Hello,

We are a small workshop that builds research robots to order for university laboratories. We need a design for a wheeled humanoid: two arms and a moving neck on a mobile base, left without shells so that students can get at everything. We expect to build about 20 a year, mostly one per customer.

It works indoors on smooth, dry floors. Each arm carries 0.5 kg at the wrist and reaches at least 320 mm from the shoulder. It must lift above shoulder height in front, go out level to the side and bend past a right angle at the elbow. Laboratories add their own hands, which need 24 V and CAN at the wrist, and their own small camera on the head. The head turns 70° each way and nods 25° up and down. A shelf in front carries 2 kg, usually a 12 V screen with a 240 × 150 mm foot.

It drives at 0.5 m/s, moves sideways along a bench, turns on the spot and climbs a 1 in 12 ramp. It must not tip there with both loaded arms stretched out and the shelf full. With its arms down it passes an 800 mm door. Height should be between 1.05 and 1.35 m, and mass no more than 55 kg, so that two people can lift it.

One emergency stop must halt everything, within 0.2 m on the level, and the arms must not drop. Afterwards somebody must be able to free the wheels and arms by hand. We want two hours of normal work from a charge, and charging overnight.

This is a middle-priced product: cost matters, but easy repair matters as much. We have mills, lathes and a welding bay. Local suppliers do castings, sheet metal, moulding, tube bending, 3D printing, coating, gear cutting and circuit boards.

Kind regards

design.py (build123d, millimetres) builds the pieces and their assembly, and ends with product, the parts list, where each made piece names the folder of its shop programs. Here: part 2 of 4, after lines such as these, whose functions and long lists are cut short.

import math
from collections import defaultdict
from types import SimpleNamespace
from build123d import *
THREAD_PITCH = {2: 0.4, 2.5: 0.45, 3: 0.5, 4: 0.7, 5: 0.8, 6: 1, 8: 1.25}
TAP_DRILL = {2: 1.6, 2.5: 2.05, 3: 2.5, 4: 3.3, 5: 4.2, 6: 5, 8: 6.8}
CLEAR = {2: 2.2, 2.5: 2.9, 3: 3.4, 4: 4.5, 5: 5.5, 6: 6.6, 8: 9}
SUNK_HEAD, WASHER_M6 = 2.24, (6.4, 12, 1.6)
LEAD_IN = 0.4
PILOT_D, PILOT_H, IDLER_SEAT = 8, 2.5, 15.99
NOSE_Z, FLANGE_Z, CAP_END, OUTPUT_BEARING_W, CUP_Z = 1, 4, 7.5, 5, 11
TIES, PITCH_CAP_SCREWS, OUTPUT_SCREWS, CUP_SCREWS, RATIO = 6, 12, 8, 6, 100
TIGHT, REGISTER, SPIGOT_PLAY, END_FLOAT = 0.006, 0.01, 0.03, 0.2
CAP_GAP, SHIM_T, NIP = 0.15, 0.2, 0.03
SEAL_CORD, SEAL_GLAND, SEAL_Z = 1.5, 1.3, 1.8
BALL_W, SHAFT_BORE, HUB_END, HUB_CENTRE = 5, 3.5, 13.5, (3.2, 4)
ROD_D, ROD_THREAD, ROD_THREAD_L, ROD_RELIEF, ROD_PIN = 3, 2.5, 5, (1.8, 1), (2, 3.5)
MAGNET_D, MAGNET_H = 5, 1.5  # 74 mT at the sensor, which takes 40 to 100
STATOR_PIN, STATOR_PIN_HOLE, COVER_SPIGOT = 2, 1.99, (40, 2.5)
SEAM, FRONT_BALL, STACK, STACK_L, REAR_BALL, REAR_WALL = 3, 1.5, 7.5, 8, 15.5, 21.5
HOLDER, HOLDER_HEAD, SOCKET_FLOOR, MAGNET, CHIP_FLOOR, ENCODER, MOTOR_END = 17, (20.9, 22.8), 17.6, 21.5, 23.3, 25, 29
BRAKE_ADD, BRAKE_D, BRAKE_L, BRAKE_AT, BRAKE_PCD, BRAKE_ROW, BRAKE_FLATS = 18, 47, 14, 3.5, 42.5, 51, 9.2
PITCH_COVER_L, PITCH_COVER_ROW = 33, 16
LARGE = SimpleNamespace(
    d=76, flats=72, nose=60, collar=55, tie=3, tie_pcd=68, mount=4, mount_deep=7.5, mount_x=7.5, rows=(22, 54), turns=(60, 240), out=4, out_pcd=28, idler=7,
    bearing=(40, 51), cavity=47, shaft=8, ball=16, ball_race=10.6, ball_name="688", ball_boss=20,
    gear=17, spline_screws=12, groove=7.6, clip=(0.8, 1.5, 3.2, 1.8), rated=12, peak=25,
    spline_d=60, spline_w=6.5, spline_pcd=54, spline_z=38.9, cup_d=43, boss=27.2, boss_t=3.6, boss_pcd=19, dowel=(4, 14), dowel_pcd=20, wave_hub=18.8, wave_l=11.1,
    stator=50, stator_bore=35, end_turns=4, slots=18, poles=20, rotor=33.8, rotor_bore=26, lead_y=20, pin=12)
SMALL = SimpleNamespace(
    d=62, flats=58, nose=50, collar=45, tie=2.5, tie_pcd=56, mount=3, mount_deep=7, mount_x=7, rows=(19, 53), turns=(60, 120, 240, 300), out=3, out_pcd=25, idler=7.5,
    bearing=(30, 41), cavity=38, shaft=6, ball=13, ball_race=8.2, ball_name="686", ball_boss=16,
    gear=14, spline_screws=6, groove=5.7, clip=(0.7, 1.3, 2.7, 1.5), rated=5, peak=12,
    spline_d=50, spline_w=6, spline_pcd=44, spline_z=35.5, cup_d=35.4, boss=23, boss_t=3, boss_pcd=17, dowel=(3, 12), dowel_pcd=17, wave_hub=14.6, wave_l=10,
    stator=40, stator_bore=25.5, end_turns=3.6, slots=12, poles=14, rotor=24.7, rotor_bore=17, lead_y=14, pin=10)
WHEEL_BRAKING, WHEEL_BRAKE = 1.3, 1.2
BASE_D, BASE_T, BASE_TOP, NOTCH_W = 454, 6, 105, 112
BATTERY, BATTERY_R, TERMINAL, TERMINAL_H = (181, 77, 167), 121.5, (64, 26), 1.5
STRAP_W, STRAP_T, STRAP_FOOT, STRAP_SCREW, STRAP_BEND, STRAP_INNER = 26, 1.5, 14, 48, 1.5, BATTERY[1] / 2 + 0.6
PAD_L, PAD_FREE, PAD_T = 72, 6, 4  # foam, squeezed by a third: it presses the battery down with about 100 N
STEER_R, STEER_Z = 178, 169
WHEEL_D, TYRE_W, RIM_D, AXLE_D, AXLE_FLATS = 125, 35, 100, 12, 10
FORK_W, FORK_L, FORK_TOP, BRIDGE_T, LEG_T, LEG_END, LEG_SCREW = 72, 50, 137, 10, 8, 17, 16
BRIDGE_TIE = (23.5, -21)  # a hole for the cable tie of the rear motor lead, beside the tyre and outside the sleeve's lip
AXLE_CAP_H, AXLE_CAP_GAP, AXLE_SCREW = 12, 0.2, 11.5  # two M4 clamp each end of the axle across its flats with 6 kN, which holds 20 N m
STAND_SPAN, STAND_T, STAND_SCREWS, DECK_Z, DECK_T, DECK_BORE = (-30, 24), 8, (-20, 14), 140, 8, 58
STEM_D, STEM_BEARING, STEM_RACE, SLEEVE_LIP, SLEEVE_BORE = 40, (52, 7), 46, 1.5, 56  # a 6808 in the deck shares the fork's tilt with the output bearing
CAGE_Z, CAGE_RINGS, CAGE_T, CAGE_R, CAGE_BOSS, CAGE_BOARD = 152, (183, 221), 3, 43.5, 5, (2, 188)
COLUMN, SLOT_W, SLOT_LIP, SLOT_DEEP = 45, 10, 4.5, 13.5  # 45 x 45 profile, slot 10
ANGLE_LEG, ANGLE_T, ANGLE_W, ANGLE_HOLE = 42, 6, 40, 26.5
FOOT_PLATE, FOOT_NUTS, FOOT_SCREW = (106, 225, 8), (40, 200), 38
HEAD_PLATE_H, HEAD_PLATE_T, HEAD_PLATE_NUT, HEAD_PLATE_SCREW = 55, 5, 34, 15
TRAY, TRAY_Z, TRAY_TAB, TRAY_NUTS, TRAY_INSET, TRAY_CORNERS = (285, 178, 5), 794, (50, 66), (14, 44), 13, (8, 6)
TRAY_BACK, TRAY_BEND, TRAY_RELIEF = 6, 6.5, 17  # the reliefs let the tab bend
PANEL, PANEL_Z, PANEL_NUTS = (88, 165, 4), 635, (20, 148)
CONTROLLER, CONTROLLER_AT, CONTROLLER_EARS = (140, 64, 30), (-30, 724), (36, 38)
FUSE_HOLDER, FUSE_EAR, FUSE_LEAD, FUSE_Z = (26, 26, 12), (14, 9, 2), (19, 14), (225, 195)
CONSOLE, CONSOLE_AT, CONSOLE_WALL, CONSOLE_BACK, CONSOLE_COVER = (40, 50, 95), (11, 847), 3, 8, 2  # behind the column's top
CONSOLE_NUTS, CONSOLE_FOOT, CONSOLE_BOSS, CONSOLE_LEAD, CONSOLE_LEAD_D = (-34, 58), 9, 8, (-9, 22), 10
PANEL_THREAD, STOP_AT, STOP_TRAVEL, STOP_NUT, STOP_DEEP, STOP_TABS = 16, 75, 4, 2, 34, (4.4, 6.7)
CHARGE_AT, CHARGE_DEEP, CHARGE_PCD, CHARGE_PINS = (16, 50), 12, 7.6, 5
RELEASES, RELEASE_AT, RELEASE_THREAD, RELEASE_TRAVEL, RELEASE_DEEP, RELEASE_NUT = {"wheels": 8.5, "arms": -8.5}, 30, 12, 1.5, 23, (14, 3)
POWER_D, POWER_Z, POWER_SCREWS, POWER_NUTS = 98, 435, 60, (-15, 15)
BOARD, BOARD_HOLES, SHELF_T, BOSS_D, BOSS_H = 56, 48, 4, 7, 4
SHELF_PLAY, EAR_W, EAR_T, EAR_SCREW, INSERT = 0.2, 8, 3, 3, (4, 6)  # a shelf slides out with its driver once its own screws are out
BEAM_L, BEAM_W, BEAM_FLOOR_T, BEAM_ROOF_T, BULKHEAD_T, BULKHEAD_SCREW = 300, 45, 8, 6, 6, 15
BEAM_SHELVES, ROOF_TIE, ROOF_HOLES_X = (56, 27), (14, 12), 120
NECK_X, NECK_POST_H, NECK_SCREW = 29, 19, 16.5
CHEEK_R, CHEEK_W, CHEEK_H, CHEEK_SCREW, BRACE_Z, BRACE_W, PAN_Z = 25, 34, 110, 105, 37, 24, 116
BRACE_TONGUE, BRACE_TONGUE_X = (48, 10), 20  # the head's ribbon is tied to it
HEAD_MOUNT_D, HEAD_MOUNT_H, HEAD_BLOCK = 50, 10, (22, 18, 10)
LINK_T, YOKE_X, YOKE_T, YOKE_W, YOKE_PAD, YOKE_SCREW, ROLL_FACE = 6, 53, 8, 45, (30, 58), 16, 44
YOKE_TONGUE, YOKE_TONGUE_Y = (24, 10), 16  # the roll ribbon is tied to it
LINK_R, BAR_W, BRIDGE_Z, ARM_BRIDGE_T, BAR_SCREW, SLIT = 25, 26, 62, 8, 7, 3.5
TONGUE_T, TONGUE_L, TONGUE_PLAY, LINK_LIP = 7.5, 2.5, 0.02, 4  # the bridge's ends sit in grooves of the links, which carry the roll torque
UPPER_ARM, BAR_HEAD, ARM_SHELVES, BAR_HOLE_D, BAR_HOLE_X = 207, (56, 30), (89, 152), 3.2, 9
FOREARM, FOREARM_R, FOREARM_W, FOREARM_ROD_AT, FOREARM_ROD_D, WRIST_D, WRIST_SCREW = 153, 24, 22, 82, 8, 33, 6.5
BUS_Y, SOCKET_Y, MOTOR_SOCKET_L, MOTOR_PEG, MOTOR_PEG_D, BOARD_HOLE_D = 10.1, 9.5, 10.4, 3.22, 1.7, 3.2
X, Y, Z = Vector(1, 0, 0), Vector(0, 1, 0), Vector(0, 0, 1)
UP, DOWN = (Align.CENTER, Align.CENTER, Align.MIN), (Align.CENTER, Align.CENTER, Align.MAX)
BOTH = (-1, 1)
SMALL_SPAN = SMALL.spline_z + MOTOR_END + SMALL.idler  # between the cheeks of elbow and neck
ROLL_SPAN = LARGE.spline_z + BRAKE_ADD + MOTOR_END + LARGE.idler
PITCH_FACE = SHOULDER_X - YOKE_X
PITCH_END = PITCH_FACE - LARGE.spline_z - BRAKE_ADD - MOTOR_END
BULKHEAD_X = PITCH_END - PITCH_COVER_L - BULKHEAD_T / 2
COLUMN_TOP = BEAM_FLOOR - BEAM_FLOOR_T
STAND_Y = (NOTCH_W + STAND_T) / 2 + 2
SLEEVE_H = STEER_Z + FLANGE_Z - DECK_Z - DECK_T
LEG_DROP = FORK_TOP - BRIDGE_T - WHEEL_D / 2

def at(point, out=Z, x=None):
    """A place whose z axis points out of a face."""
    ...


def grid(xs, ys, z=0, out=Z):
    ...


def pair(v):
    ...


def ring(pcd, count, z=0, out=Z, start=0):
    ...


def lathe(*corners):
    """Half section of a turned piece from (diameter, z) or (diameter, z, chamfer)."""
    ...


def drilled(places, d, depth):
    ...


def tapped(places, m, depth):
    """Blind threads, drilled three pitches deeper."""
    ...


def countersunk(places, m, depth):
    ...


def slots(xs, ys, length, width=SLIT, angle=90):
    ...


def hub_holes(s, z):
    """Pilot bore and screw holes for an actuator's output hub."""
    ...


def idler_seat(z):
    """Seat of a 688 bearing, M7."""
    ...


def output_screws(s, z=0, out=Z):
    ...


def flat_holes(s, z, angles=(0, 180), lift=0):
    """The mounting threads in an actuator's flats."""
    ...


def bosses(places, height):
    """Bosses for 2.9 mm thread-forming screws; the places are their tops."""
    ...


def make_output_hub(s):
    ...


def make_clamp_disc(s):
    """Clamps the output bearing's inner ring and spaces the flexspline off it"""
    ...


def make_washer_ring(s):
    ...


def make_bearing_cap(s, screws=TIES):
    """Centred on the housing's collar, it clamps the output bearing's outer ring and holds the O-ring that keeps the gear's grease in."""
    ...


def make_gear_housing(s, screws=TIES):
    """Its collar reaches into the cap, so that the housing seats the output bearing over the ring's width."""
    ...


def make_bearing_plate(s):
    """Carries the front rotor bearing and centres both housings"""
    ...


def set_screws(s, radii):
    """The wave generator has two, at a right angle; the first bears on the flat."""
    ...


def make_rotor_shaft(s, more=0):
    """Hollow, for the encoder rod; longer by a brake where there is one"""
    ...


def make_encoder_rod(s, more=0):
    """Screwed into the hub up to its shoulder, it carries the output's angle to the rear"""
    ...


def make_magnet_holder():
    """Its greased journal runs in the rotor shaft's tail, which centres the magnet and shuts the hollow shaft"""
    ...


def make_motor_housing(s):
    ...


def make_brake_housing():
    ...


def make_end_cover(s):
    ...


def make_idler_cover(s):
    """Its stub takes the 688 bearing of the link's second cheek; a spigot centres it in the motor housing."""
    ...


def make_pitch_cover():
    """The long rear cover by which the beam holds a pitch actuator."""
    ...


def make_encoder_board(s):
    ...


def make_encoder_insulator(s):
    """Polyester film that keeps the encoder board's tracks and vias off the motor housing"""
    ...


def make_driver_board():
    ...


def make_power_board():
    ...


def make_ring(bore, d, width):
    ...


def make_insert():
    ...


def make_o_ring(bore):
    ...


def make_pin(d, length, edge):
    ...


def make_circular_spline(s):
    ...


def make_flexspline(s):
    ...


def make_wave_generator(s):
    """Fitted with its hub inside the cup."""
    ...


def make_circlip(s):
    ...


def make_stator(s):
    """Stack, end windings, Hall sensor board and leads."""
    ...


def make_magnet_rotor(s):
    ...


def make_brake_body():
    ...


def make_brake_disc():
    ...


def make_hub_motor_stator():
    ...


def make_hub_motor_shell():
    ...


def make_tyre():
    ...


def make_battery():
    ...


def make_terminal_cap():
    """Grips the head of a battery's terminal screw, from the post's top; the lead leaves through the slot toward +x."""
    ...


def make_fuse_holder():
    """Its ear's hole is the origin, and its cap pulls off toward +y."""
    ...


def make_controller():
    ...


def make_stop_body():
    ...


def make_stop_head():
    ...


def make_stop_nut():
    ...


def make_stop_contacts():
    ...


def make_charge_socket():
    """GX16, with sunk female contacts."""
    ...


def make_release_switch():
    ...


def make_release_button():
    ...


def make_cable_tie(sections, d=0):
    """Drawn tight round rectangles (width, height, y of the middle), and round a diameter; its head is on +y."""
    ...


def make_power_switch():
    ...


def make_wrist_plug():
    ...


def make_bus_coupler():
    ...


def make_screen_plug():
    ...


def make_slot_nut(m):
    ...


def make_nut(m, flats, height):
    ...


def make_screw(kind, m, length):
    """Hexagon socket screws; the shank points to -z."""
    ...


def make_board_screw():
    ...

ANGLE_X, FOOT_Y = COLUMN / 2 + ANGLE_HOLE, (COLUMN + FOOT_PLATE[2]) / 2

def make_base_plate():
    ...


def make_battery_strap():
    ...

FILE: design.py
def make_battery_pad():
    with BuildPart() as pad:
        Box(STRAP_W, PAD_L, PAD_FREE, align=UP)
    return pad.part


def make_wheel_stand():
    height, mid = DECK_Z - BASE_TOP, sum(STAND_SPAN) / 2
    with BuildPart() as stand:
        with BuildSketch():
            with Locations((mid, height / 2)):
                Rectangle(STAND_SPAN[1] - STAND_SPAN[0], height)
            slots([mid + x for x in (-9, 0, 9)], [height / 2 + 2], 22, 5)
        extrude(amount=STAND_T)
        drilled(grid([mid + x for x in (-23, -4.5, 4.5, 23)], [4.5], STAND_T), 3.4, STAND_T)
        tapped(grid(STAND_SCREWS, [0], STAND_T / 2, -Y) + grid(STAND_SCREWS, [height], STAND_T / 2, Y), 4, 10)
    return stand.part


def make_wheel_deck():
    with BuildPart() as deck:
        with BuildSketch() as plan:
            with Locations((sum(STAND_SPAN) / 2, 0)):
                Rectangle(STAND_SPAN[1] - STAND_SPAN[0], 2 * STAND_Y + STAND_T)
            Circle(LARGE.d / 2 + 1)
            fillet([v for v in plan.vertices() if abs(v.Y) > 1], 4.5)
        extrude(amount=DECK_T)
        Hole(DECK_BORE / 2)
        drilled(ring(LARGE.tie_pcd, TIES, DECK_T), CLEAR[3], DECK_T)
        drilled(ring(LARGE.tie_pcd, TIES, DECK_T), 6.1, 3.2)
        drilled(grid(STAND_SCREWS, pair(STAND_Y), DECK_T), CLEAR[4], DECK_T)
    return deck.part


def make_steering_sleeve():
    s, seat, lip, end = LARGE, STEM_BEARING[0] - 0.015, STEM_BEARING[0] - 3, -DECK_T - SLEEVE_LIP
    recess, floor = s.nose + SPIGOT_PLAY, SLEEVE_H - FLANGE_Z
    with BuildPart() as sleeve:
        revolve(lathe((lip, end), (DECK_BORE - 0.1, end, LEAD_IN), (DECK_BORE - 0.1, 0), (s.d, 0, LEAD_IN), (s.d, SLEEVE_H, LEAD_IN),
                      (recess, SLEEVE_H, LEAD_IN), (recess, floor), (SLEEVE_BORE, floor), (SLEEVE_BORE, 1), (seat, 1, LEAD_IN), (seat, -DECK_T), (lip, -DECK_T)), Axis.Z)
        drilled(ring(s.tie_pcd, TIES, SLEEVE_H), CLEAR[s.tie], SLEEVE_H)
    return sleeve.part


def make_steering_stem():
    height = STEER_Z - FORK_TOP
    with BuildPart() as stem:
        revolve(lathe((PILOT_D, -PILOT_H), (15.94, -PILOT_H, LEAD_IN), (15.94, 0), (STEM_D - 0.02, 0, LEAD_IN), (STEM_D - 0.02, height, LEAD_IN), (PILOT_D, height)), Axis.Z)
        drilled(output_screws(LARGE, height)[::2], CLEAR[4], height)
    return stem.part


def make_fork_bridge():
    with BuildPart() as bridge:
        Box(FORK_W, FORK_L, BRIDGE_T, align=UP)
        Hole(8)
        drilled(output_screws(LARGE, 0, -Z), CLEAR[4], BRIDGE_T)
        drilled(output_screws(LARGE, 0, -Z), 7.6, 4.2)
        countersunk(grid(pair((FORK_W - LEG_T) / 2), pair(LEG_SCREW), BRIDGE_T), 3, BRIDGE_T)
        countersunk(grid(pair((FORK_W - LEG_T) / 2), [0], BRIDGE_T), 3, BRIDGE_T)
        drilled([at((*BRIDGE_TIE, 0), -Z)], CLEAR[3], BRIDGE_T)
    return bridge.part


def make_fork_leg():
    foot = AXLE_CAP_GAP - AXLE_FLATS / 2
    with BuildPart() as leg:
        with BuildSketch():
            half = [(LEG_END, foot), (LEG_END, 8), (FORK_L / 2, LEG_DROP)]
            Polygon(*half, *[(-x, y) for x, y in half[::-1]], align=None)
            with Locations((0, AXLE_FLATS / 2)):  # the axle's upper flat bears on the notch's floor
                RectangleRounded(AXLE_D + 0.06, 2 * AXLE_FLATS, 2.2, align=(Align.CENTER, Align.MAX), mode=Mode.SUBTRACT)
            slots(pair(8), [LEG_DROP / 2 + 2], 30, 6)
        extrude(amount=LEG_T)
        tapped(grid((-LEG_SCREW, 0, LEG_SCREW), [LEG_DROP], LEG_T / 2, Y), 3, 8)
        tapped(grid(pair(AXLE_SCREW), [foot], LEG_T / 2, -Y), 4, 10)
    return leg.part


def make_axle_cap():
    """Shuts the leg's notch and bears on the axle's lower flat"""
    with BuildPart() as cap:
        with BuildSketch() as plan:
            Rectangle(2 * LEG_END, AXLE_CAP_H, align=(Align.CENTER, Align.MAX))
            fillet(plan.vertices().group_by(Axis.Y)[0], 2)
        extrude(amount=LEG_T)
        drilled(grid(pair(AXLE_SCREW), [0], LEG_T / 2, Y), CLEAR[4], AXLE_CAP_H)
    return cap.part


def make_board_cage():
    bore, (u, z), top = LARGE.d / 2 + 0.3, CAGE_BOARD, CAGE_RINGS[-1] + CAGE_T
    row = STEER_Z + LARGE.rows[0]
    with BuildPart() as cage:
        with Locations(*[(0, 0, h) for h in CAGE_RINGS]):
            Cylinder(CAGE_R, CAGE_T, align=UP)
        with Locations(*grid([u], pair(bore + CAGE_T / 2), CAGE_Z)):
            Box(BOARD + 2, CAGE_T, top - CAGE_Z, align=UP)
        with Locations(*grid([u], pair(bore), CAGE_RINGS[-1])):
            Box(BOARD + 2, 12, CAGE_T, align=UP)
        with Locations((CAGE_T / 2 + 0.2 - CAGE_R, 0, CAGE_RINGS[0])):  # post for a cable tie
            Box(CAGE_T, 6, top - CAGE_RINGS[0], align=UP)
        drilled([at((0, 0, top))], 2 * bore - 0.1, top)
        with Locations(*[at((0, k * LARGE.flats / 2, row), Y * k) for k in BOTH]):  # pads on the actuator's flats
            Box(23, 9, bore + 1 - LARGE.flats / 2, align=UP)
        drilled(flat_holes(LARGE, row, lift=8), CLEAR[4], 8)
        bosses([at((u + a, k * (bore + CAGE_T + CAGE_BOSS), z + b), Y * k) for k in BOTH for a in pair(BOARD_HOLES / 2) for b in pair(BOARD_HOLES / 2)], CAGE_BOSS)
    return cage.part


# ---------------------------------------------------------------- column

def make_column():
    face, lip, floor = COLUMN / 2, COLUMN / 2 - SLOT_LIP, COLUMN / 2 - SLOT_DEEP
    half = [(face + 1, SLOT_W / 2), (lip, SLOT_W / 2), (lip, 10), (floor + 3, 10), (floor, 7)]
    with BuildPart() as column:
        with BuildSketch():
            RectangleRounded(COLUMN, COLUMN, 3)
            Circle(5, mode=Mode.SUBTRACT)
            with PolarLocations(0, 4):
                Polygon(*half, *[(x, -y) for x, y in half[::-1]], align=None, mode=Mode.SUBTRACT)
            with GridLocations(32.5, 32.5, 2, 2):
                RectangleRounded(8, 8, 1.5, mode=Mode.SUBTRACT)
        extrude(amount=COLUMN_TOP - BASE_TOP)
    return column.part


def make_column_angle():
    with BuildPart() as angle:
        with BuildSketch():
            Polygon((0, 0), (ANGLE_LEG, 0), (ANGLE_LEG, ANGLE_T), (ANGLE_T, ANGLE_T), (ANGLE_T, ANGLE_LEG), (0, ANGLE_LEG), align=None)
        extrude(amount=ANGLE_W / 2, both=True)
        drilled([at((ANGLE_HOLE, 0, 0), -Y), at((0, ANGLE_HOLE, 0), -X)], CLEAR[8], ANGLE_T)
    return angle.part


def make_foot_plate():
    width, height, thick = FOOT_PLATE
    with BuildPart() as plate:
        Box(width, height, thick, align=(Align.CENTER, Align.MIN, Align.MIN))
        drilled(grid([0], FOOT_NUTS, thick) + grid(pair(FOOT_SCREW), [171], thick), CLEAR[8], thick)
        drilled(grid([0], [FUSE_Z[0] - BASE_TOP], thick), 6, thick)
        tapped(grid(pair(FOOT_SCREW), [0], thick / 2, -Y), 4, 10)
    return plate.part


def make_head_plate():
    with BuildPart() as plate:
        with BuildSketch():
            RectangleRounded(COLUMN, HEAD_PLATE_H, 2, align=(Align.CENTER, Align.MAX))
            slots([0], [9 - HEAD_PLATE_NUT], 28, CLEAR[8])
        extrude(amount=HEAD_PLATE_T)
        drilled(grid(pair(HEAD_PLATE_SCREW), (-BEAM_FLOOR_T / 2, 6 - HEAD_PLATE_H), HEAD_PLATE_T), CLEAR[4], HEAD_PLATE_T)
    return plate.part


def tray_corners(z):
    return grid(pair(TRAY[0] / 2 - TRAY_INSET), (-TRAY_BACK - TRAY_INSET, -TRAY_BACK - TRAY[1] + TRAY_INSET), z)


def make_tray():
    """The tab's back lies on y = 0, the shelf's top on z = 0."""
    width, depth, t = TRAY
    with BuildPart() as tray:
        with BuildSketch(Plane.YZ) as knee:
            Polygon((0, -t), (0, TRAY_TAB[1]), (-t, TRAY_TAB[1]), (-t, 0), (-TRAY_RELIEF, 0), (-TRAY_RELIEF, -t), align=None)
            fillet(knee.vertices().sort_by_distance((0, -t, 0))[0], TRAY_BEND + t)
            fillet(knee.vertices().sort_by_distance((-t, 0, 0))[0], TRAY_BEND)
        extrude(amount=TRAY_TAB[0] / 2, both=True)
        fillet(tray.edges().filter_by(Axis.Y).group_by(Axis.Z)[-1], TRAY_CORNERS[1])
        with BuildSketch():
            with Locations((0, -TRAY_BACK)):
                RectangleRounded(width, depth, TRAY_CORNERS[0], align=(Align.CENTER, Align.MAX))
            Rectangle(TRAY_TAB[0] + t, 2 * (TRAY_BEND + t), mode=Mode.SUBTRACT)
            slots(pair((TRAY_TAB[0] + t) / 2), [0], 2 * TRAY_RELIEF, t)
        extrude(amount=-t)
        drilled(tray_corners(0), CLEAR[4], t)
        drilled([at((0, 0, z), Y) for z in TRAY_NUTS], CLEAR[6], t)
    return tray.part


def make_controller_panel():
    width, height, thick = PANEL
    with BuildPart() as panel:
        with BuildSketch():
            RectangleRounded(width, height, 3, align=(Align.CENTER, Align.MIN))
        extrude(amount=thick)
        drilled(grid([0], PANEL_NUTS, thick), CLEAR[6], thick)
        drilled(grid(pair(34), [33], thick), 9, thick)
        drilled(grid(pair(CONTROLLER_EARS[0]), [CONTROLLER_AT[1] - PANEL_Z + y for y in pair(CONTROLLER_EARS[1])], thick), 3, thick)
    return panel.part


def make_power_shelf():
    """Behind the column"""
    with BuildPart() as shelf:
        with BuildSketch():
            RectangleRounded(POWER_SCREWS + 8, POWER_SCREWS + 8, 4)
        extrude(amount=SHELF_T)
        drilled(grid([0], POWER_NUTS, SHELF_T), CLEAR[6], SHELF_T)
        bosses(grid(pair(POWER_SCREWS / 2), pair(POWER_SCREWS / 2), SHELF_T + 2 * BOSS_H), 2 * BOSS_H)
    return shelf.part


def console_side():
    """The middle of the console's open side."""
    return at((CONSOLE_AT[0] - CONSOLE[0] / 2 + CONSOLE_COVER, 0, CONSOLE[2] / 2), -X)


def cover_screws(z=0):
    return grid(pair((CONSOLE[1] - CONSOLE_BOSS) / 2), pair((CONSOLE[2] - CONSOLE_BOSS) / 2), z)


def console_seats():
    """Where the emergency stop and the brakes' release buttons sit on its top, and the charging socket on its floor."""
    x, top = CONSOLE_AT[0], CONSOLE[1] / 2
    return {"stop": at((x, top, STOP_AT), Y), "charge": at((CHARGE_AT[0], CONSOLE_WALL - top, CHARGE_AT[1]), -Y), **{name: at((x + u, top, RELEASE_AT), Y, Z) for name, u in RELEASES.items()}}


def make_console():
    """The emergency stop is struck downward, well inside the wheels' triangle and out of the arms' reach"""
    (width, height, depth), x = CONSOLE, CONSOLE_AT[0]
    with BuildPart() as console:
        with BuildSketch():
            with Locations((x, sum(CONSOLE_NUTS) / 2)):
                RectangleRounded(width, CONSOLE_NUTS[1] - CONSOLE_NUTS[0] + 2 * CONSOLE_FOOT, 6)
        extrude(amount=CONSOLE_BACK)
        with Locations(console_side()):  # the cover lies flush
            Box(height + 2 * SHELF_PLAY, depth, CONSOLE_COVER, align=UP, mode=Mode.SUBTRACT)
        with BuildSketch(console_side()):
            RectangleRounded(height, depth, CONSOLE_BOSS / 2)
        extrude(amount=CONSOLE_COVER - width)
        with BuildSketch(Pos(0, 0, (CONSOLE_BACK - CONSOLE_WALL) / 2) * console_side()):
            RectangleRounded(height - 2 * CONSOLE_WALL, depth - CONSOLE_BACK - CONSOLE_WALL, 1)
        extrude(amount=CONSOLE_COVER + CONSOLE_WALL - width, mode=Mode.SUBTRACT)
        bosses([console_side() * p for p in cover_screws()], CONSOLE_BOSS)
        for name, seat in console_seats().items():
            drilled([seat * Pos(0, 0, CONSOLE_WALL)], (RELEASE_THREAD if name in RELEASES else PANEL_THREAD) + 0.3, 2 * CONSOLE_WALL)
        drilled([at((x + width / 2, *CONSOLE_LEAD), X)], CONSOLE_LEAD_D, CONSOLE_WALL)
        drilled(grid([0], CONSOLE_NUTS, CONSOLE_BACK), CLEAR[6], CONSOLE_BACK)
    return console.part


def make_console_cover():
    with BuildPart() as cover:
        with BuildSketch():
            RectangleRounded(*CONSOLE[1:], CONSOLE_BOSS / 2)
        extrude(amount=CONSOLE_COVER)
        drilled(cover_screws(CONSOLE_COVER), BOARD_HOLE_D, CONSOLE_COVER)
    return cover.part


def shelf_plate(span):
    """Carries a driver board between two plates."""
    Box(BOARD, span - SHELF_PLAY, SHELF_T, align=UP)
    bosses(grid(pair(BOARD_HOLES / 2), pair(BOARD_HOLES / 2), SHELF_T + BOSS_H), BOSS_H)


def ear_screws():
    return grid([BEAM_W / 2 + EAR_T], pair(LARGE.flats / 2 + EAR_SCREW), EAR_W / 2, X)


def make_beam_shelf():
    """Slides in from behind, until its ears meet the edges of the beam's floor and roof."""
    with BuildPart() as shelf:
        shelf_plate(LARGE.flats)
        with BuildSketch(Plane.YZ.offset(BEAM_W / 2)):
            with Locations((0, EAR_W / 2)):
                SlotCenterToCenter(LARGE.flats + 2 * EAR_SCREW, EAR_W)
                Rectangle(BOARD + 2, EAR_W, mode=Mode.SUBTRACT)
        extrude(amount=EAR_T)
        drilled(ear_screws(), CLEAR[3], EAR_T)
    return shelf.part


def shelf_inserts():
    return [at((x, k * (SMALL.flats - SHELF_PLAY) / 2, SHELF_T / 2), Y * k) for k in BOTH for x in pair(BAR_HOLE_X)]


def make_arm_shelf():
    """Slides in sideways, and is screwed through both bars."""
    d, length = INSERT
    with BuildPart() as shelf:
        shelf_plate(SMALL.flats)
        with Locations(*shelf_inserts()):
            Cylinder(d, length + 3, align=DOWN)
        drilled(shelf_inserts(), d, length + 1)
    return shelf.part


# ---------------------------------------------------------------- beam and neck

PITCH_ROWS = (*pair(PITCH_FACE - BRAKE_ROW), *pair(PITCH_END - PITCH_COVER_ROW))
PITCH_SOCKET_X = PITCH_END + MOTOR_END - ENCODER + 3


def beam_plate(thick, ears):
    """What the beam's floor and roof share; ears is the height of the shelves' screws in the rear edge."""
    with BuildSketch() as plan:
        RectangleRounded(BEAM_L, BEAM_W, 3)
        with Locations(*[(x, 0) for x in pair(PITCH_SOCKET_X)]):  # windows over the actuators' sockets
            RectangleRounded(22, 34, 4, mode=Mode.SUBTRACT)
    extrude(plan.sketch, amount=thick)
    drilled(grid(PITCH_ROWS, pair(LARGE.mount_x), thick), CLEAR[4], thick)
    tapped(grid([k * (x - EAR_W / 2) for k in BOTH for x in BEAM_SHELVES], [BEAM_W / 2], ears, Y), 3, 8)


def make_beam_floor():
    with BuildPart() as plate:
        beam_plate(BEAM_FLOOR_T, BEAM_FLOOR_T - EAR_SCREW)
        drilled(grid(PITCH_ROWS, pair(LARGE.mount_x), 0, -Z), 7.6, 4)
        countersunk(grid(pair(BULKHEAD_X), pair(BULKHEAD_SCREW), 0, -Z), 3, BEAM_FLOOR_T)
        drilled(grid(pair(ANGLE_X), [0], BEAM_FLOOR_T), 8, BEAM_FLOOR_T)
        tapped(grid(pair(HEAD_PLATE_SCREW), [-BEAM_W / 2], BEAM_FLOOR_T / 2, -Y), 4, 9)
    return plate.part


def make_beam_roof():
    with BuildPart() as plate:
        beam_plate(BEAM_ROOF_T, EAR_SCREW)
        drilled(grid([ROOF_TIE[0] + x for x in pair(8)], [ROOF_TIE[1]], BEAM_ROOF_T), 5.5, BEAM_ROOF_T)  # for a cable tie
        drilled(grid(pair(ROOF_HOLES_X), pair(LARGE.mount_x), BEAM_ROOF_T), CLEAR[4], BEAM_ROOF_T)  # spare
        countersunk(grid(pair(BULKHEAD_X), pair(BULKHEAD_SCREW), BEAM_ROOF_T), 3, BEAM_ROOF_T)
        countersunk(grid(pair(NECK_X), pair(NECK_SCREW), 0, -Z), 3, BEAM_ROOF_T)
    return plate.part


def make_bulkhead():
    with BuildPart() as plate:
        Box(BEAM_W, LARGE.flats, BULKHEAD_T, align=UP)
        tapped([at((x, k * LARGE.flats / 2, BULKHEAD_T / 2), Y * k) for k in BOTH for x in pair(BULKHEAD_SCREW)], 3, 11)
    return plate.part


def make_neck_post():
    with BuildPart() as post:
        Box(BEAM_W, NECK_POST_H, LINK_T, align=UP)
        drilled(grid(pair(NECK_SCREW), [NECK_POST_H / 2], LINK_T / 2, Y), CLEAR[3], NECK_POST_H)
    return post.part


def make_neck_plate():
    with BuildPart() as plate:
        with BuildSketch():
            RectangleRounded(2 * NECK_X + 8, BEAM_W, 2)
        extrude(amount=LINK_T)
        drilled(grid(pair(NECK_X), pair(NECK_SCREW), LINK_T), 3, LINK_T)
        drilled(grid([z - SMALL_SPAN / 2 for z in SMALL.rows], pair(SMALL.mount_x), LINK_T), CLEAR[3], LINK_T)
    return plate.part


def make_neck_cheek(driven):
    with BuildPart() as cheek:
        with BuildSketch() as plan:
            Circle(CHEEK_R)
            Rectangle(CHEEK_W, CHEEK_H, align=(Align.CENTER, Align.MIN))
            fillet([v for v in plan.vertices() if 1 < v.Y < CHEEK_R], 15)
            fillet(plan.vertices().group_by(Axis.Y)[-1], 3)
        extrude(amount=LINK_T)
        countersunk(grid(pair(LARGE.mount_x), [PAN_Z - z for z in LARGE.rows], 0, -Z), 4, LINK_T)
        countersunk(grid(pair(BAR_SCREW), [BRACE_Z], 0, -Z), 3, LINK_T)
        drilled(grid([0], [CHEEK_SCREW], LINK_T), 3, LINK_T)
        if driven:
            hub_holes(SMALL, LINK_T)
        else:
            idler_seat(LINK_T)
    return cheek.part


def make_neck_brace():
    with BuildPart() as brace:
        with BuildSketch() as plan:
            Rectangle(BRACE_W, SMALL_SPAN)
            with Locations((0, -BRACE_TONGUE_X)):
                Rectangle(*BRACE_TONGUE, align=(Align.MIN, Align.CENTER))
            fillet([v for v in plan.vertices() if abs(v.Y) < SMALL_SPAN / 2 - 1], 3.2)
        extrude(amount=LINK_T)
        tapped([at((x, k * SMALL_SPAN / 2, LINK_T / 2), Y * k) for k in BOTH for x in pair(BAR_SCREW)], 3, 8)
    return brace.part


def make_head_block():
    """Hooks over the top of the driven cheek."""
    width, height, thick = HEAD_BLOCK
    with BuildPart() as block:
        with BuildSketch() as plan:
            Polygon((0, -10), (LINK_T, -10), (LINK_T, height - 8), (LINK_T - width, height - 8), (LINK_T - width, 6), (-LINK_T + 0.5, 6), (-LINK_T + 0.5, 0), (0, 0), align=None)
            fillet(plan.vertices().sort_by_distance((-LINK_T, 6, 0))[0], 2.5)
            with Locations((-1.6, -1.6)):
                Circle(2.4, mode=Mode.SUBTRACT)  # corner relief
        extrude(amount=thick)
        drilled([at((LINK_T, CHEEK_SCREW - CHEEK_H, thick / 2), X)], CLEAR[3], LINK_T)
    return block.part


def make_head_mount():
    with BuildPart() as mount:
        revolve(lathe((PILOT_D + 0.1, 0), (HEAD_MOUNT_D, 0, LEAD_IN), (HEAD_MOUNT_D, HEAD_MOUNT_H, 1.5), (PILOT_D + 0.1, HEAD_MOUNT_H)), Axis.Z)
        drilled(ring(LARGE.out_pcd, 4, HEAD_MOUNT_H), CLEAR[4], HEAD_MOUNT_H)
        drilled(ring(LARGE.out_pcd, 4, HEAD_MOUNT_H), 7.6, 5)
    return mount.part


# ---------------------------------------------------------------- arms

ROLL_ROWS = [z - ROLL_FACE for z in (LARGE.rows[0], BRAKE_ROW)]
BAR_Y, TONGUE_ROW, LINK_FACES = (SMALL.flats + LINK_T) / 2, TONGUE_T / 2 - BRIDGE_Z, (-ROLL_FACE, ROLL_SPAN - ROLL_FACE)


def make_yoke_back():
    with BuildPart() as back:
        Box(YOKE_W, LARGE.flats, YOKE_T, align=UP)
        hub_holes(LARGE, YOKE_T)
        tapped([at((x, k * LARGE.flats / 2, YOKE_T / 2), Y * k) for k in BOTH for x in pair(YOKE_SCREW)], 4, 12)
    return back.part


def make_yoke_arm():
    with BuildPart() as arm:
        with BuildSketch() as plan:
            Rectangle(YOKE_X, YOKE_W, align=(Align.MAX, Align.CENTER))
            Rectangle(*YOKE_PAD)
            with Locations((0, YOKE_TONGUE_Y)):
                Rectangle(*YOKE_TONGUE, align=(Align.MIN, Align.CENTER))
            fillet([v for v in plan.vertices() if v.X > 1 - YOKE_X], 3.2)
        extrude(amount=LINK_T)
        drilled(grid(pair(LARGE.mount_x), ROLL_ROWS, LINK_T) + grid([YOKE_T / 2 - YOKE_X], pair(YOKE_SCREW), LINK_T), CLEAR[4], LINK_T)
        drilled(grid(range(-41, -20, 5), pair(14), LINK_T) + grid([0], ROLL_ROWS, LINK_T), 2.2, LINK_T)
    return arm.part


def make_shoulder_link(driven):
    with BuildPart() as link:
        with BuildSketch() as plan:
            Circle(LINK_R)
            Rectangle(BAR_W, BRIDGE_Z + LINK_LIP, align=(Align.CENTER, Align.MAX))
            fillet([v for v in plan.vertices() if -LINK_R < v.Y < -1], 12)
            slots(pair(6), [-40], 24)
        extrude(amount=LINK_T)
        with Locations((0, TONGUE_ROW, 0 if driven else LINK_T)):
            Box(BAR_W, TONGUE_T + TONGUE_PLAY, 2 * TONGUE_L, mode=Mode.SUBTRACT)
        drilled(grid(pair(BAR_SCREW), [TONGUE_ROW], LINK_T), CLEAR[4], LINK_T)
        if driven:
            hub_holes(LARGE, LINK_T)
        else:
            idler_seat(LINK_T)
    return link.part


def make_arm_bridge():
    with BuildPart() as bridge:
        with BuildSketch():
            with Locations((0, sum(LINK_FACES) / 2)):
                Rectangle(BAR_W, ROLL_SPAN + 2 * TONGUE_L)
            slots([0], (-18, -6, 6, 18), 18, 7, 0)
        extrude(amount=ARM_BRIDGE_T)
        drilled(grid(pair(BAR_SCREW), pair(BAR_Y), ARM_BRIDGE_T), CLEAR[3], ARM_BRIDGE_T)
        for k, face in zip(BOTH, LINK_FACES):
            with Locations((0, face, TONGUE_T)):
                Box(BAR_W, 2 * TONGUE_L, ARM_BRIDGE_T, align=UP, mode=Mode.SUBTRACT)
            holes = grid(pair(BAR_SCREW), [face + k * TONGUE_L], TONGUE_T / 2, Y * k)
            drilled(holes, 4, 9.6)
            drilled(holes, TAP_DRILL[4], 10.8)
    return bridge.part


def make_arm_bar():
    with BuildPart() as bar:
        with BuildSketch() as plan:
            with Locations((0, -BRIDGE_Z)):
                Rectangle(BAR_W, UPPER_ARM - BRIDGE_Z, align=(Align.CENTER, Align.MAX))
            with Locations((0, -UPPER_ARM)):
                RectangleRounded(*BAR_HEAD, 2)
            fillet([v for v in plan.vertices() if abs(v.X) < BAR_W / 2 + 1 and v.Y < -BRIDGE_Z - 1], 5)
            slots([0], (-79, -106, -133, -160, -187), 19, 4.5)
            slots(pair(8.5), (-102, -134, -168), 17)
            slots([0], [-UPPER_ARM], 21, angle=0)
        extrude(amount=LINK_T)
        countersunk(grid(pair(BAR_HOLE_X), [-z for z in ARM_SHELVES], LINK_T), 3, LINK_T)
        drilled(grid(pair(BAR_HOLE_X), (-118, -184, SMALL.mount_x - UPPER_ARM), LINK_T) + grid((-BAR_HOLE_X, 0, BAR_HOLE_X), [-9 - UPPER_ARM], LINK_T), BAR_HOLE_D, LINK_T)
        countersunk(grid([z - SMALL_SPAN / 2 for z in SMALL.rows], [y - UPPER_ARM for y in pair(SMALL.mount_x)], LINK_T), 3, LINK_T)
        tapped(grid(pair(BAR_SCREW), [-BRIDGE_Z], LINK_T / 2, Y), 3, 10)
    return bar.part


def make_forearm_plate(driven):
    with BuildPart() as plate:
        with BuildSketch() as plan:
            Circle(FOREARM_R)
            Rectangle(FOREARM_W, FOREARM, align=(Align.CENTER, Align.MAX))
            fillet([v for v in plan.vertices() if -FOREARM_R < v.Y < -1], 12)
            slots(pair(5), (-39, -65, -100, -129), 23, 4.5)
        extrude(amount=LINK_T)
        drilled(grid([0], [-FOREARM_ROD_AT], LINK_T), CLEAR[4], LINK_T)
        drilled(grid(pair(WRIST_SCREW), [LINK_T / 2 - FOREARM], LINK_T), CLEAR[3], LINK_T)
        if driven:
            hub_holes(SMALL, LINK_T)
        else:
            idler_seat(LINK_T)
    return plate.part


def make_forearm_rod():
    with BuildPart() as rod:
        Cylinder(FOREARM_ROD_D / 2, SMALL_SPAN)
        tapped([at((0, 0, k * SMALL_SPAN / 2), Z * k) for k in BOTH], 4, 9)
    return rod.part


def make_wrist_plate():
    """Drilled for the hub of a small actuator, which would turn a hand."""
    with BuildPart() as plate:
        with BuildSketch() as plan:
            Rectangle(FOREARM_W, SMALL_SPAN)
            Circle(WRIST_D / 2)
            fillet([v for v in plan.vertices() if 1 < abs(v.Y) < WRIST_D / 2], 5)
            slots([0], pair(25), 14, 4.5)
        extrude(amount=LINK_T)
        hub_holes(SMALL, LINK_T)
        tapped([at((x, k * SMALL_SPAN / 2, LINK_T / 2), Y * k) for k in BOTH for x in pair(WRIST_SCREW)], 3, 8)
    return plate.part


# ---------------------------------------------------------------- list of pieces

pieces, makers = {}, {}
ALUMINIUM, STEEL, STAINLESS = "aluminium 6061-T6", "steel C45", "stainless steel 304"


def made(name, maker, *sizes, material=ALUMINIUM, finish="aluminium", **words):
    pieces[name] = {"folder": name.lower().replace(" ", "_"), "material": material, "finish": finish, **words}
    makers[name] = lambda: maker(*sizes)


def bought(name, sold_as, maker, *sizes, **sheet):
    pieces[name] = {"bought": sold_as, **sheet}
    makers[name] = lambda: maker(*sizes)


def xyz(v):
    return [round(c, 4) for c in v]


def point(frame, *p):
    return xyz((frame * Pos(*p)).position)


def way(frame, v):
    return xyz((frame * Pos(*v)).position - frame.position)


def threads(places, m, depth, male=False, pitch=None):
    return [{"male": male, "d": m, "pitch": pitch or THREAD_PITCH[m], "from": point(p, 0, 0, 0), "to": point(p, 0, 0, -depth)} for p in places]


ROD = {"material": "stainless steel 303", "finish": "stainless steel", "threads": threads([at((0, 0, HUB_END - ROD_RELIEF[1]))], ROD_THREAD, ROD_THREAD_L - ROD_RELIEF[1], True)}

for s, motor, gear, grams in ((LARGE, "50 x 8 with solder pins, 0.25", 24, (84.5, 32.5, 75, 30, 45, 14, 12, 1.4)), (SMALL, "40 x 8 with solder pins, 0.1", 7.8, (61, 22.4, 45, 18, 27, 11, 9, 0.7))):
    motor = f"frameless motor kit {motor} N m, Hall sensors"
    gear = f"strain wave reducer kit {s.gear} with solid-hub wave generator and dowel holes in the cup, {RATIO} to 1, {gear} N m"
    rollers, race = f"slim crossed roller bearing {s.bearing[0]} x {s.bearing[1]} x {OUTPUT_BEARING_W}", sum(s.bearing) / 2
    made(f"Output hub {s.d}", make_output_hub, s, material=STEEL, finish="steel", threads=threads([at((0, 0, HUB_END))], ROD_THREAD, ROD_THREAD_L + 1))
    made(f"Clamp disc {s.d}", make_clamp_disc, s, material=STEEL, finish="steel")
    made(f"Washer ring {s.d}", make_washer_ring, s, material=STAINLESS, finish="stainless steel")
    made(f"Bearing cap {s.d}", make_bearing_cap, s)
    made(f"Gear housing {s.d}", make_gear_housing, s)
    made(f"Bearing plate {s.d}", make_bearing_plate, s)
    made(f"Rotor shaft {s.d}", make_rotor_shaft, s, material=STEEL, finish="steel")
    made(f"Wave spacer {s.d}", make_ring, s.shaft + 0.1, s.shaft + 2, FRONT_BALL, material=STEEL, finish="steel")
    made(f"Encoder rod {s.d}", make_encoder_rod, s, **ROD)
    made(f"Motor housing {s.d}", make_motor_housing, s)
    made(f"Idler cover {s.d}", make_idler_cover, s)
    made(f"Encoder board {s.d}", make_encoder_board, s, material="FR4", finish="green")
    made(f"Encoder insulator {s.d}", make_encoder_insulator, s, material="PET", finish="white plastic")
    bought(f"Stator {s.d}", motor, make_stator, s, material="laminated silicon steel and copper", finish="copper", grams=grams[0])
    bought(f"Magnet rotor {s.d}", motor, make_magnet_rotor, s, material="steel ring with neodymium magnets", finish="nickel", grams=grams[1])
    bought(f"Circular spline {s.d}", gear, make_circular_spline, s, material="cast iron", finish="grey steel", grams=grams[2])
    bought(f"Flexspline {s.d}", gear, make_flexspline, s, material="alloy steel", finish="bright steel", grams=grams[3])
    bought(f"Wave generator {s.d}", gear, make_wave_generator, s, material="bearing steel", finish="bright steel", grams=grams[4],
           threads=threads(set_screws(s, [s.wave_hub / 2] * 2), 3, (s.wave_hub - s.shaft) / 2))
    bought(f"Circlip {s.shaft}", f"shaft circlip DIN 471 {s.shaft} x {s.clip[0]}", make_circlip, s, material="spring steel", finish="blackened steel", grams=0.2, flexible=True)
    bought(f"Output bearing outer ring {s.d}", rollers, make_ring, race + 0.1, s.bearing[1], OUTPUT_BEARING_W, material="bearing steel", finish="ground steel", grams=grams[5])
    bought(f"Output bearing inner ring {s.d}", rollers, make_ring, s.bearing[0], race, OUTPUT_BEARING_W, material="bearing steel", finish="ground steel", grams=grams[6])
    bought(f"Bearing {s.ball_name} outer ring", f"BEARING {s.ball_name}", make_ring, s.ball_race + 0.1, s.ball, BALL_W)
    bought(f"Bearing {s.ball_name} inner ring", f"BEARING {s.ball_name}", make_ring, s.shaft, s.ball_race, BALL_W)
    bought(f"Output shim {s.d}", f"precision shim ring {s.bearing[0]} x {s.bearing[0] + 4}, chosen from {SHIM_T} up in steps of 0.02", make_ring, s.bearing[0] + 0.1, s.bearing[0] + 4, SHIM_T,
           material="spring steel", finish="bright steel", grams=0.4)
    bought(f"Output O-ring {s.d}", f"ORING {s.bearing[0] + 3}x{SEAL_CORD}", make_o_ring, s.bearing[0] + 3, material="rubber NBR", finish="black rubber")
    bought(f"Stator pin {s.d}", f"ISO2338 {STATOR_PIN}x{s.pin}", make_pin, STATOR_PIN, s.pin, 0.2)
    bought(f"Cup dowel {s.d}", "hardened dowel pin {} m6 x {}, steel, ISO 8734".format(*s.dowel), make_pin, *s.dowel, 0.3, material="hardened steel, 60 HRC", finish="ground steel", grams=grams[7])
made("Magnet holder", make_magnet_holder, material="phosphor bronze", finish="bronze")
made("Pitch bearing cap", make_bearing_cap, LARGE, PITCH_CAP_SCREWS)
made("Pitch gear housing", make_gear_housing, LARGE, PITCH_CAP_SCREWS)
made("Braked rotor shaft", make_rotor_shaft, LARGE, BRAKE_ADD, material=STEEL, finish="steel")
made("Long encoder rod", make_encoder_rod, LARGE, BRAKE_ADD, **ROD)
made("Brake housing", make_brake_housing)
made("End cover", make_end_cover, LARGE)
made("Pitch cover", make_pitch_cover)
made("Base plate", make_base_plate, material="mild steel S235", finish="black paint")
made("Battery strap", make_battery_strap, material=STAINLESS, finish="stainless steel")
made("Battery pad", make_battery_pad, material="foam", finish="black foam")
made("Wheel stand", make_wheel_stand)
made("Wheel deck", make_wheel_deck)
made("Steering sleeve", make_steering_sleeve)
made("Steering stem", make_steering_stem)
made("Fork bridge", make_fork_bridge)
made("Fork leg", make_fork_leg)
made("Axle cap", make_axle_cap)
made("Board cage", make_board_cage, material="PA12", finish="white plastic")
made("Column", make_column, material="aluminium 6063-T6")
made("Column angle", make_column_angle, material="aluminium 6063-T6")
made("Foot plate", make_foot_plate)
made("Head plate", make_head_plate)
made("Tray", make_tray, material="aluminium 5052-H32", finish="black paint")
made("Controller panel", make_controller_panel)
made("Power shelf", make_power_shelf, material="PA12", finish="white plastic")
made("Console", make_console, material="PA12", finish="yellow plastic")
made("Console cover", make_console_cover, material="PA12", finish="white plastic")
made("Beam shelf", make_beam_shelf, material="PA12", finish="white plastic")
made("Arm shelf", make_arm_shelf, material="PA12", finish="white plastic")
made("Beam floor", make_beam_floor)
made("Beam roof", make_beam_roof)
made("Bulkhead", make_bulkhead)
made("Neck post", make_neck_post)
made("Neck plate", make_neck_plate)
made("Neck drive cheek", make_neck_cheek, True)
made("Neck idler cheek", make_neck_cheek, False)
made("Neck brace", make_neck_brace)
made("Head block", make_head_block)
made("Head mount", make_head_mount, material="acetal (POM)", finish="white plastic")
made("Yoke back", make_yoke_back)
made("Yoke arm", make_yoke_arm)
made("Shoulder drive link", make_shoulder_link, True)
made("Shoulder idler link", make_shoulder_link, False)
made("Arm bridge", make_arm_bridge)
made("Arm bar", make_arm_bar)
made("Forearm drive plate", make_forearm_plate, True)
made("Forearm idler plate", make_forearm_plate, False)
made("Forearm rod", make_forearm_rod)
made("Wrist plate", make_wrist_plate)
made("Driver board", make_driver_board, material="FR4", finish="green")
made("Power board", make_power_board, material="FR4", finish="yellow")
BRAKE = "slim spring-applied brake 0.6 N m, 24 V 7 W, 47 x 14"
HUB_MOTOR = f"geared brushless hub motor 125 mm, 24 V 60 W, 3 N m, Hall sensors, solid tyre, built-in spring-applied brake of {WHEEL_BRAKE} N m"
STOP, CHARGE = "emergency stop button 16 mm, 30 mm head, twist release, 2 NC", f"GX16 panel socket, {CHARGE_PINS} female contacts, 5 A"
RELEASE = "panel push button 12 mm, momentary, flush, 2 A 36 V"
STEM_BALLS = "sealed deep groove ball bearing 6808-2RS, 40 x 52 x 7"
bought("Brake body", BRAKE, make_brake_body, material="mild steel S235", finish="zinc steel", grams=110, threads=threads(ring(BRAKE_PCD, 3, BRAKE_AT + BRAKE_L), 3, 7))
bought("Brake disc", BRAKE, make_brake_disc, material="steel with linings", finish="black", grams=12)
bought("Encoder magnet", f"diametral disc magnet {MAGNET_D} x {MAGNET_H}", make_pin, MAGNET_D, MAGNET_H, 0.1, material="neodymium", finish="nickel", grams=0.22)
bought("Stem bearing outer ring", STEM_BALLS, make_ring, STEM_RACE + 0.1, *STEM_BEARING, material="bearing steel", finish="ground steel", grams=17)
bought("Stem bearing inner ring", STEM_BALLS, make_ring, STEM_D, STEM_RACE, STEM_BEARING[1], material="bearing steel", finish="ground steel", grams=15)
bought("Hub motor stator", HUB_MOTOR, make_hub_motor_stator, material="steel", finish="steel", grams=680)
bought("Hub motor shell", HUB_MOTOR, make_hub_motor_shell, material="aluminium", finish="aluminium", grams=480)
bought("Tyre", HUB_MOTOR, make_tyre, material="rubber", finish="black rubber", grams=170)
bought("Battery", "sealed lead-acid battery 12 V 18 Ah, 181 x 77 x 167, M5 terminals", make_battery, material="ABS", finish="#1f4a3c plastic", grams=5400,
       threads=threads(grid(pair(TERMINAL[0]), [TERMINAL[1]], BATTERY[2] + TERMINAL_H), 5, 10))
bought("Terminal cap", "slotted push-on cap for M5 battery terminals, rubber", make_terminal_cap, material="rubber NBR", finish="black rubber", grams=1.3)
bought("Controller", "fanless embedded controller 12 V 10 W, three CAN channels, two analogue inputs, USB, built-in inertial sensor", make_controller, material="aluminium", finish="black paint", grams=280)
bought("Emergency stop body", STOP, make_stop_body, material="PA6", finish="black plastic", grams=5, threads=threads([at((0, 0, -0.5))], PANEL_THREAD, 9, True, 1))
bought("Emergency stop head", STOP, make_stop_head, material="PA6", finish="red plastic", grams=6)
bought("Emergency stop nut", STOP, make_stop_nut, material="PA6", finish="grey plastic", grams=1.5, threads=threads([at((0, 0, -STOP_NUT))], PANEL_THREAD, 3.9, pitch=1))
bought("Emergency stop contacts", STOP, make_stop_contacts, material="PA6", finish="grey plastic", grams=5)
bought("Charge socket", CHARGE, make_charge_socket, material="zinc", finish="nickel", grams=10, threads=threads([at((0, 0, 11.5))], PANEL_THREAD, 11.5, True, 1))
bought("Charge socket nut", CHARGE, make_nut, PANEL_THREAD, 19, 2.5, material="brass", finish="nickel", grams=2, threads=threads([at((0, 0, 2.5))], PANEL_THREAD, 2.5, pitch=1))
bought("Release switch", RELEASE, make_release_switch, material=STAINLESS, finish="stainless steel", grams=5, threads=threads([at((0, 0, -0.5))], RELEASE_THREAD, 11.5, True, 0.75))
bought("Release button", RELEASE, make_release_button, material=STAINLESS, finish="stainless steel", grams=0.8)
bought("Release switch nut", RELEASE, make_nut, RELEASE_THREAD, *RELEASE_NUT, material="brass", finish="nickel", grams=1.1,
       threads=threads([at((0, 0, RELEASE_NUT[1]))], RELEASE_THREAD, RELEASE_NUT[1], pitch=0.75))
for name, *wraps in (("Head", [(SMALL_SPAN + 2 * LINK_T, CHEEK_W, 0)], LARGE.d),
                     ("Beam", [(BEAM_W, LARGE.flats + BEAM_FLOOR_T + BEAM_ROOF_T, (BEAM_ROOF_T - BEAM_FLOOR_T) / 2)], LARGE.d),
                     ("Column", [(COLUMN, COLUMN, 0), (POWER_SCREWS + 8, SHELF_T, (COLUMN + SHELF_T) / 2)])):
    bought(f"{name} cable tie", "cable tie 3.6 x 300, nylon, 180 N", make_cable_tie, *wraps, material="PA66", finish="white plastic", grams=1.3, flexible=True)
bought("Power switch", "latching push switch, 19 mm, 5 A 36 V, 4.8 tabs", make_power_switch, material="PA6", finish="black plastic", grams=12)
bought("Wrist plug", "pluggable terminal plug 5.08, 2 poles, 12 A", make_wrist_plug, material="PA6", finish="#6fb873 plastic", grams=3.5)
bought("Bus coupler", "RJ45 in-line jack", make_bus_coupler, material="ABS", finish="#d8d4bd plastic", grams=7)
bought("Screen plug", "moulded angled barrel plug 5.5 x 2.1", make_screen_plug, material="PVC", finish="black plastic", grams=5)
bought("Board screw", "TAPPING 2.9x6.5", make_board_screw)
bought("Insert M3", f"INSERT M3x{INSERT[1]}", make_insert)
bought("Washer M6", "ISO7089 M6", make_ring, *WASHER_M6)
bought("Nut M4", "ISO4032 M4", make_nut, 4, 7, 3.2)
bought("Nut M8", "ISO4032 M8", make_nut, 8, 13, 6.8)
for name, amps in (("Drive", 30), ("Controller", 10)):
    bought(f"{name} battery fuse", f"in-line mini blade fuse holder with cap, ear and leads, {amps} A 32 V", make_fuse_holder, material="PVC", finish="black plastic", grams=12)
for m in (6, 8):
    bought(f"Slot nut M{m}", f"T-slot nut for profile, slot 10, M{m}, drop-in with ball, steel", make_slot_nut, m, material="mild steel", finish="zinc steel", grams=18,
           threads=threads([at((0, 0, 1.8))], m, 9.3))
STANDARD = {"Cap": "ISO4762", "Button": "ISO7380", "Countersunk": "ISO10642", "Set": "ISO4026"}


# ---------------------------------------------------------------- assembly

places, bodies = defaultdict(list), defaultdict(list, base=[])
joins, joints, couples, drives, tools, wheels = [], [], [], [], [], []
actuators, drivers, frames, named = {}, {}, {}, {}


class Bench:
    """A sub-assembly: places its copies in a frame, and keeps the steps in which they go on."""

    def __init__(self, name, frame, body):
        self.name, self.frame, self.body, self.steps = name, frame, body, []

    def aside(self, name, body=None, place=Location()):
        return Bench(f"{self.name} {name}", self.frame * place, body or self.body)

    def copy(self, piece, place, body=None):
        places[piece].append(self.frame * place)
        name = f"{piece}-{len(places[piece])}"
        bodies[body or self.body].append(name)
        return name

    def step(self, names, side, travel):
        self.steps.append({"put": names, **({"from": way(self.frame, side), "travel": travel} if self.steps else {})})
        return names

    def put(self, piece, place=Location(), side=Z, travel=70, body=None):
        return self.step([self.copy(piece, place, body)], side, travel)[0]

    def slip(self, piece, place, *moves):
        """A copy that comes round a corner; the moves lead from its place outward."""
        name = self.copy(piece, place)
        self.steps.append({"put": [name], "path": [way(self.frame, move) for move in moves]})
        return name

    def unit(self, parts, place, side=Z, travel=70):
        return self.step([self.copy(piece, place, body) for piece, body in parts], side, travel)

    def fit(self, piece, spots, travel, body=None):
        """Copies that each come along their own axis."""
        sides = defaultdict(list)
        for spot in spots:
            sides[tuple(way(spot, Z))].append(self.copy(piece, spot, body))
        return [name for side, names in sides.items() for name in self.step(names, side, travel)]

    def screws(self, m, length, spots, kind="Cap", body=None, travel=None):
        piece = f"{kind} screw M{m}x{length}"
        bright = (m, length) in ((5, 8), (4, 25))
        bought(piece, f"{STANDARD[kind]} M{m}x{length}", make_screw, kind, m, length, finish="zinc steel" if bright or kind == "Countersunk" else "blackened steel")
        return self.fit(piece, spots, travel or length + 4, body)

    def mount(self, other, side, travel=100):
        first = not self.steps
        self.steps += [{"group": other.name, "steps": other.steps}, {"put": ["@" + other.name], **({} if first else {"from": way(self.frame, side), "travel": travel})}]


def hinge(name, on, moves, frame, axis, span=None, pose=0):
    joints.append({"name": name, "type": "hinge", "on": on, "moves": moves, "at": point(frame, 0, 0, 0), "axis": way(frame, axis),
                   **({"range": [a - pose for a in span]} if span else {})})


def ball_bearing(s, outer_body, inner_body):
    return [(f"Bearing {s.ball_name} outer ring", outer_body), (f"Bearing {s.ball_name} inner ring", inner_body)]
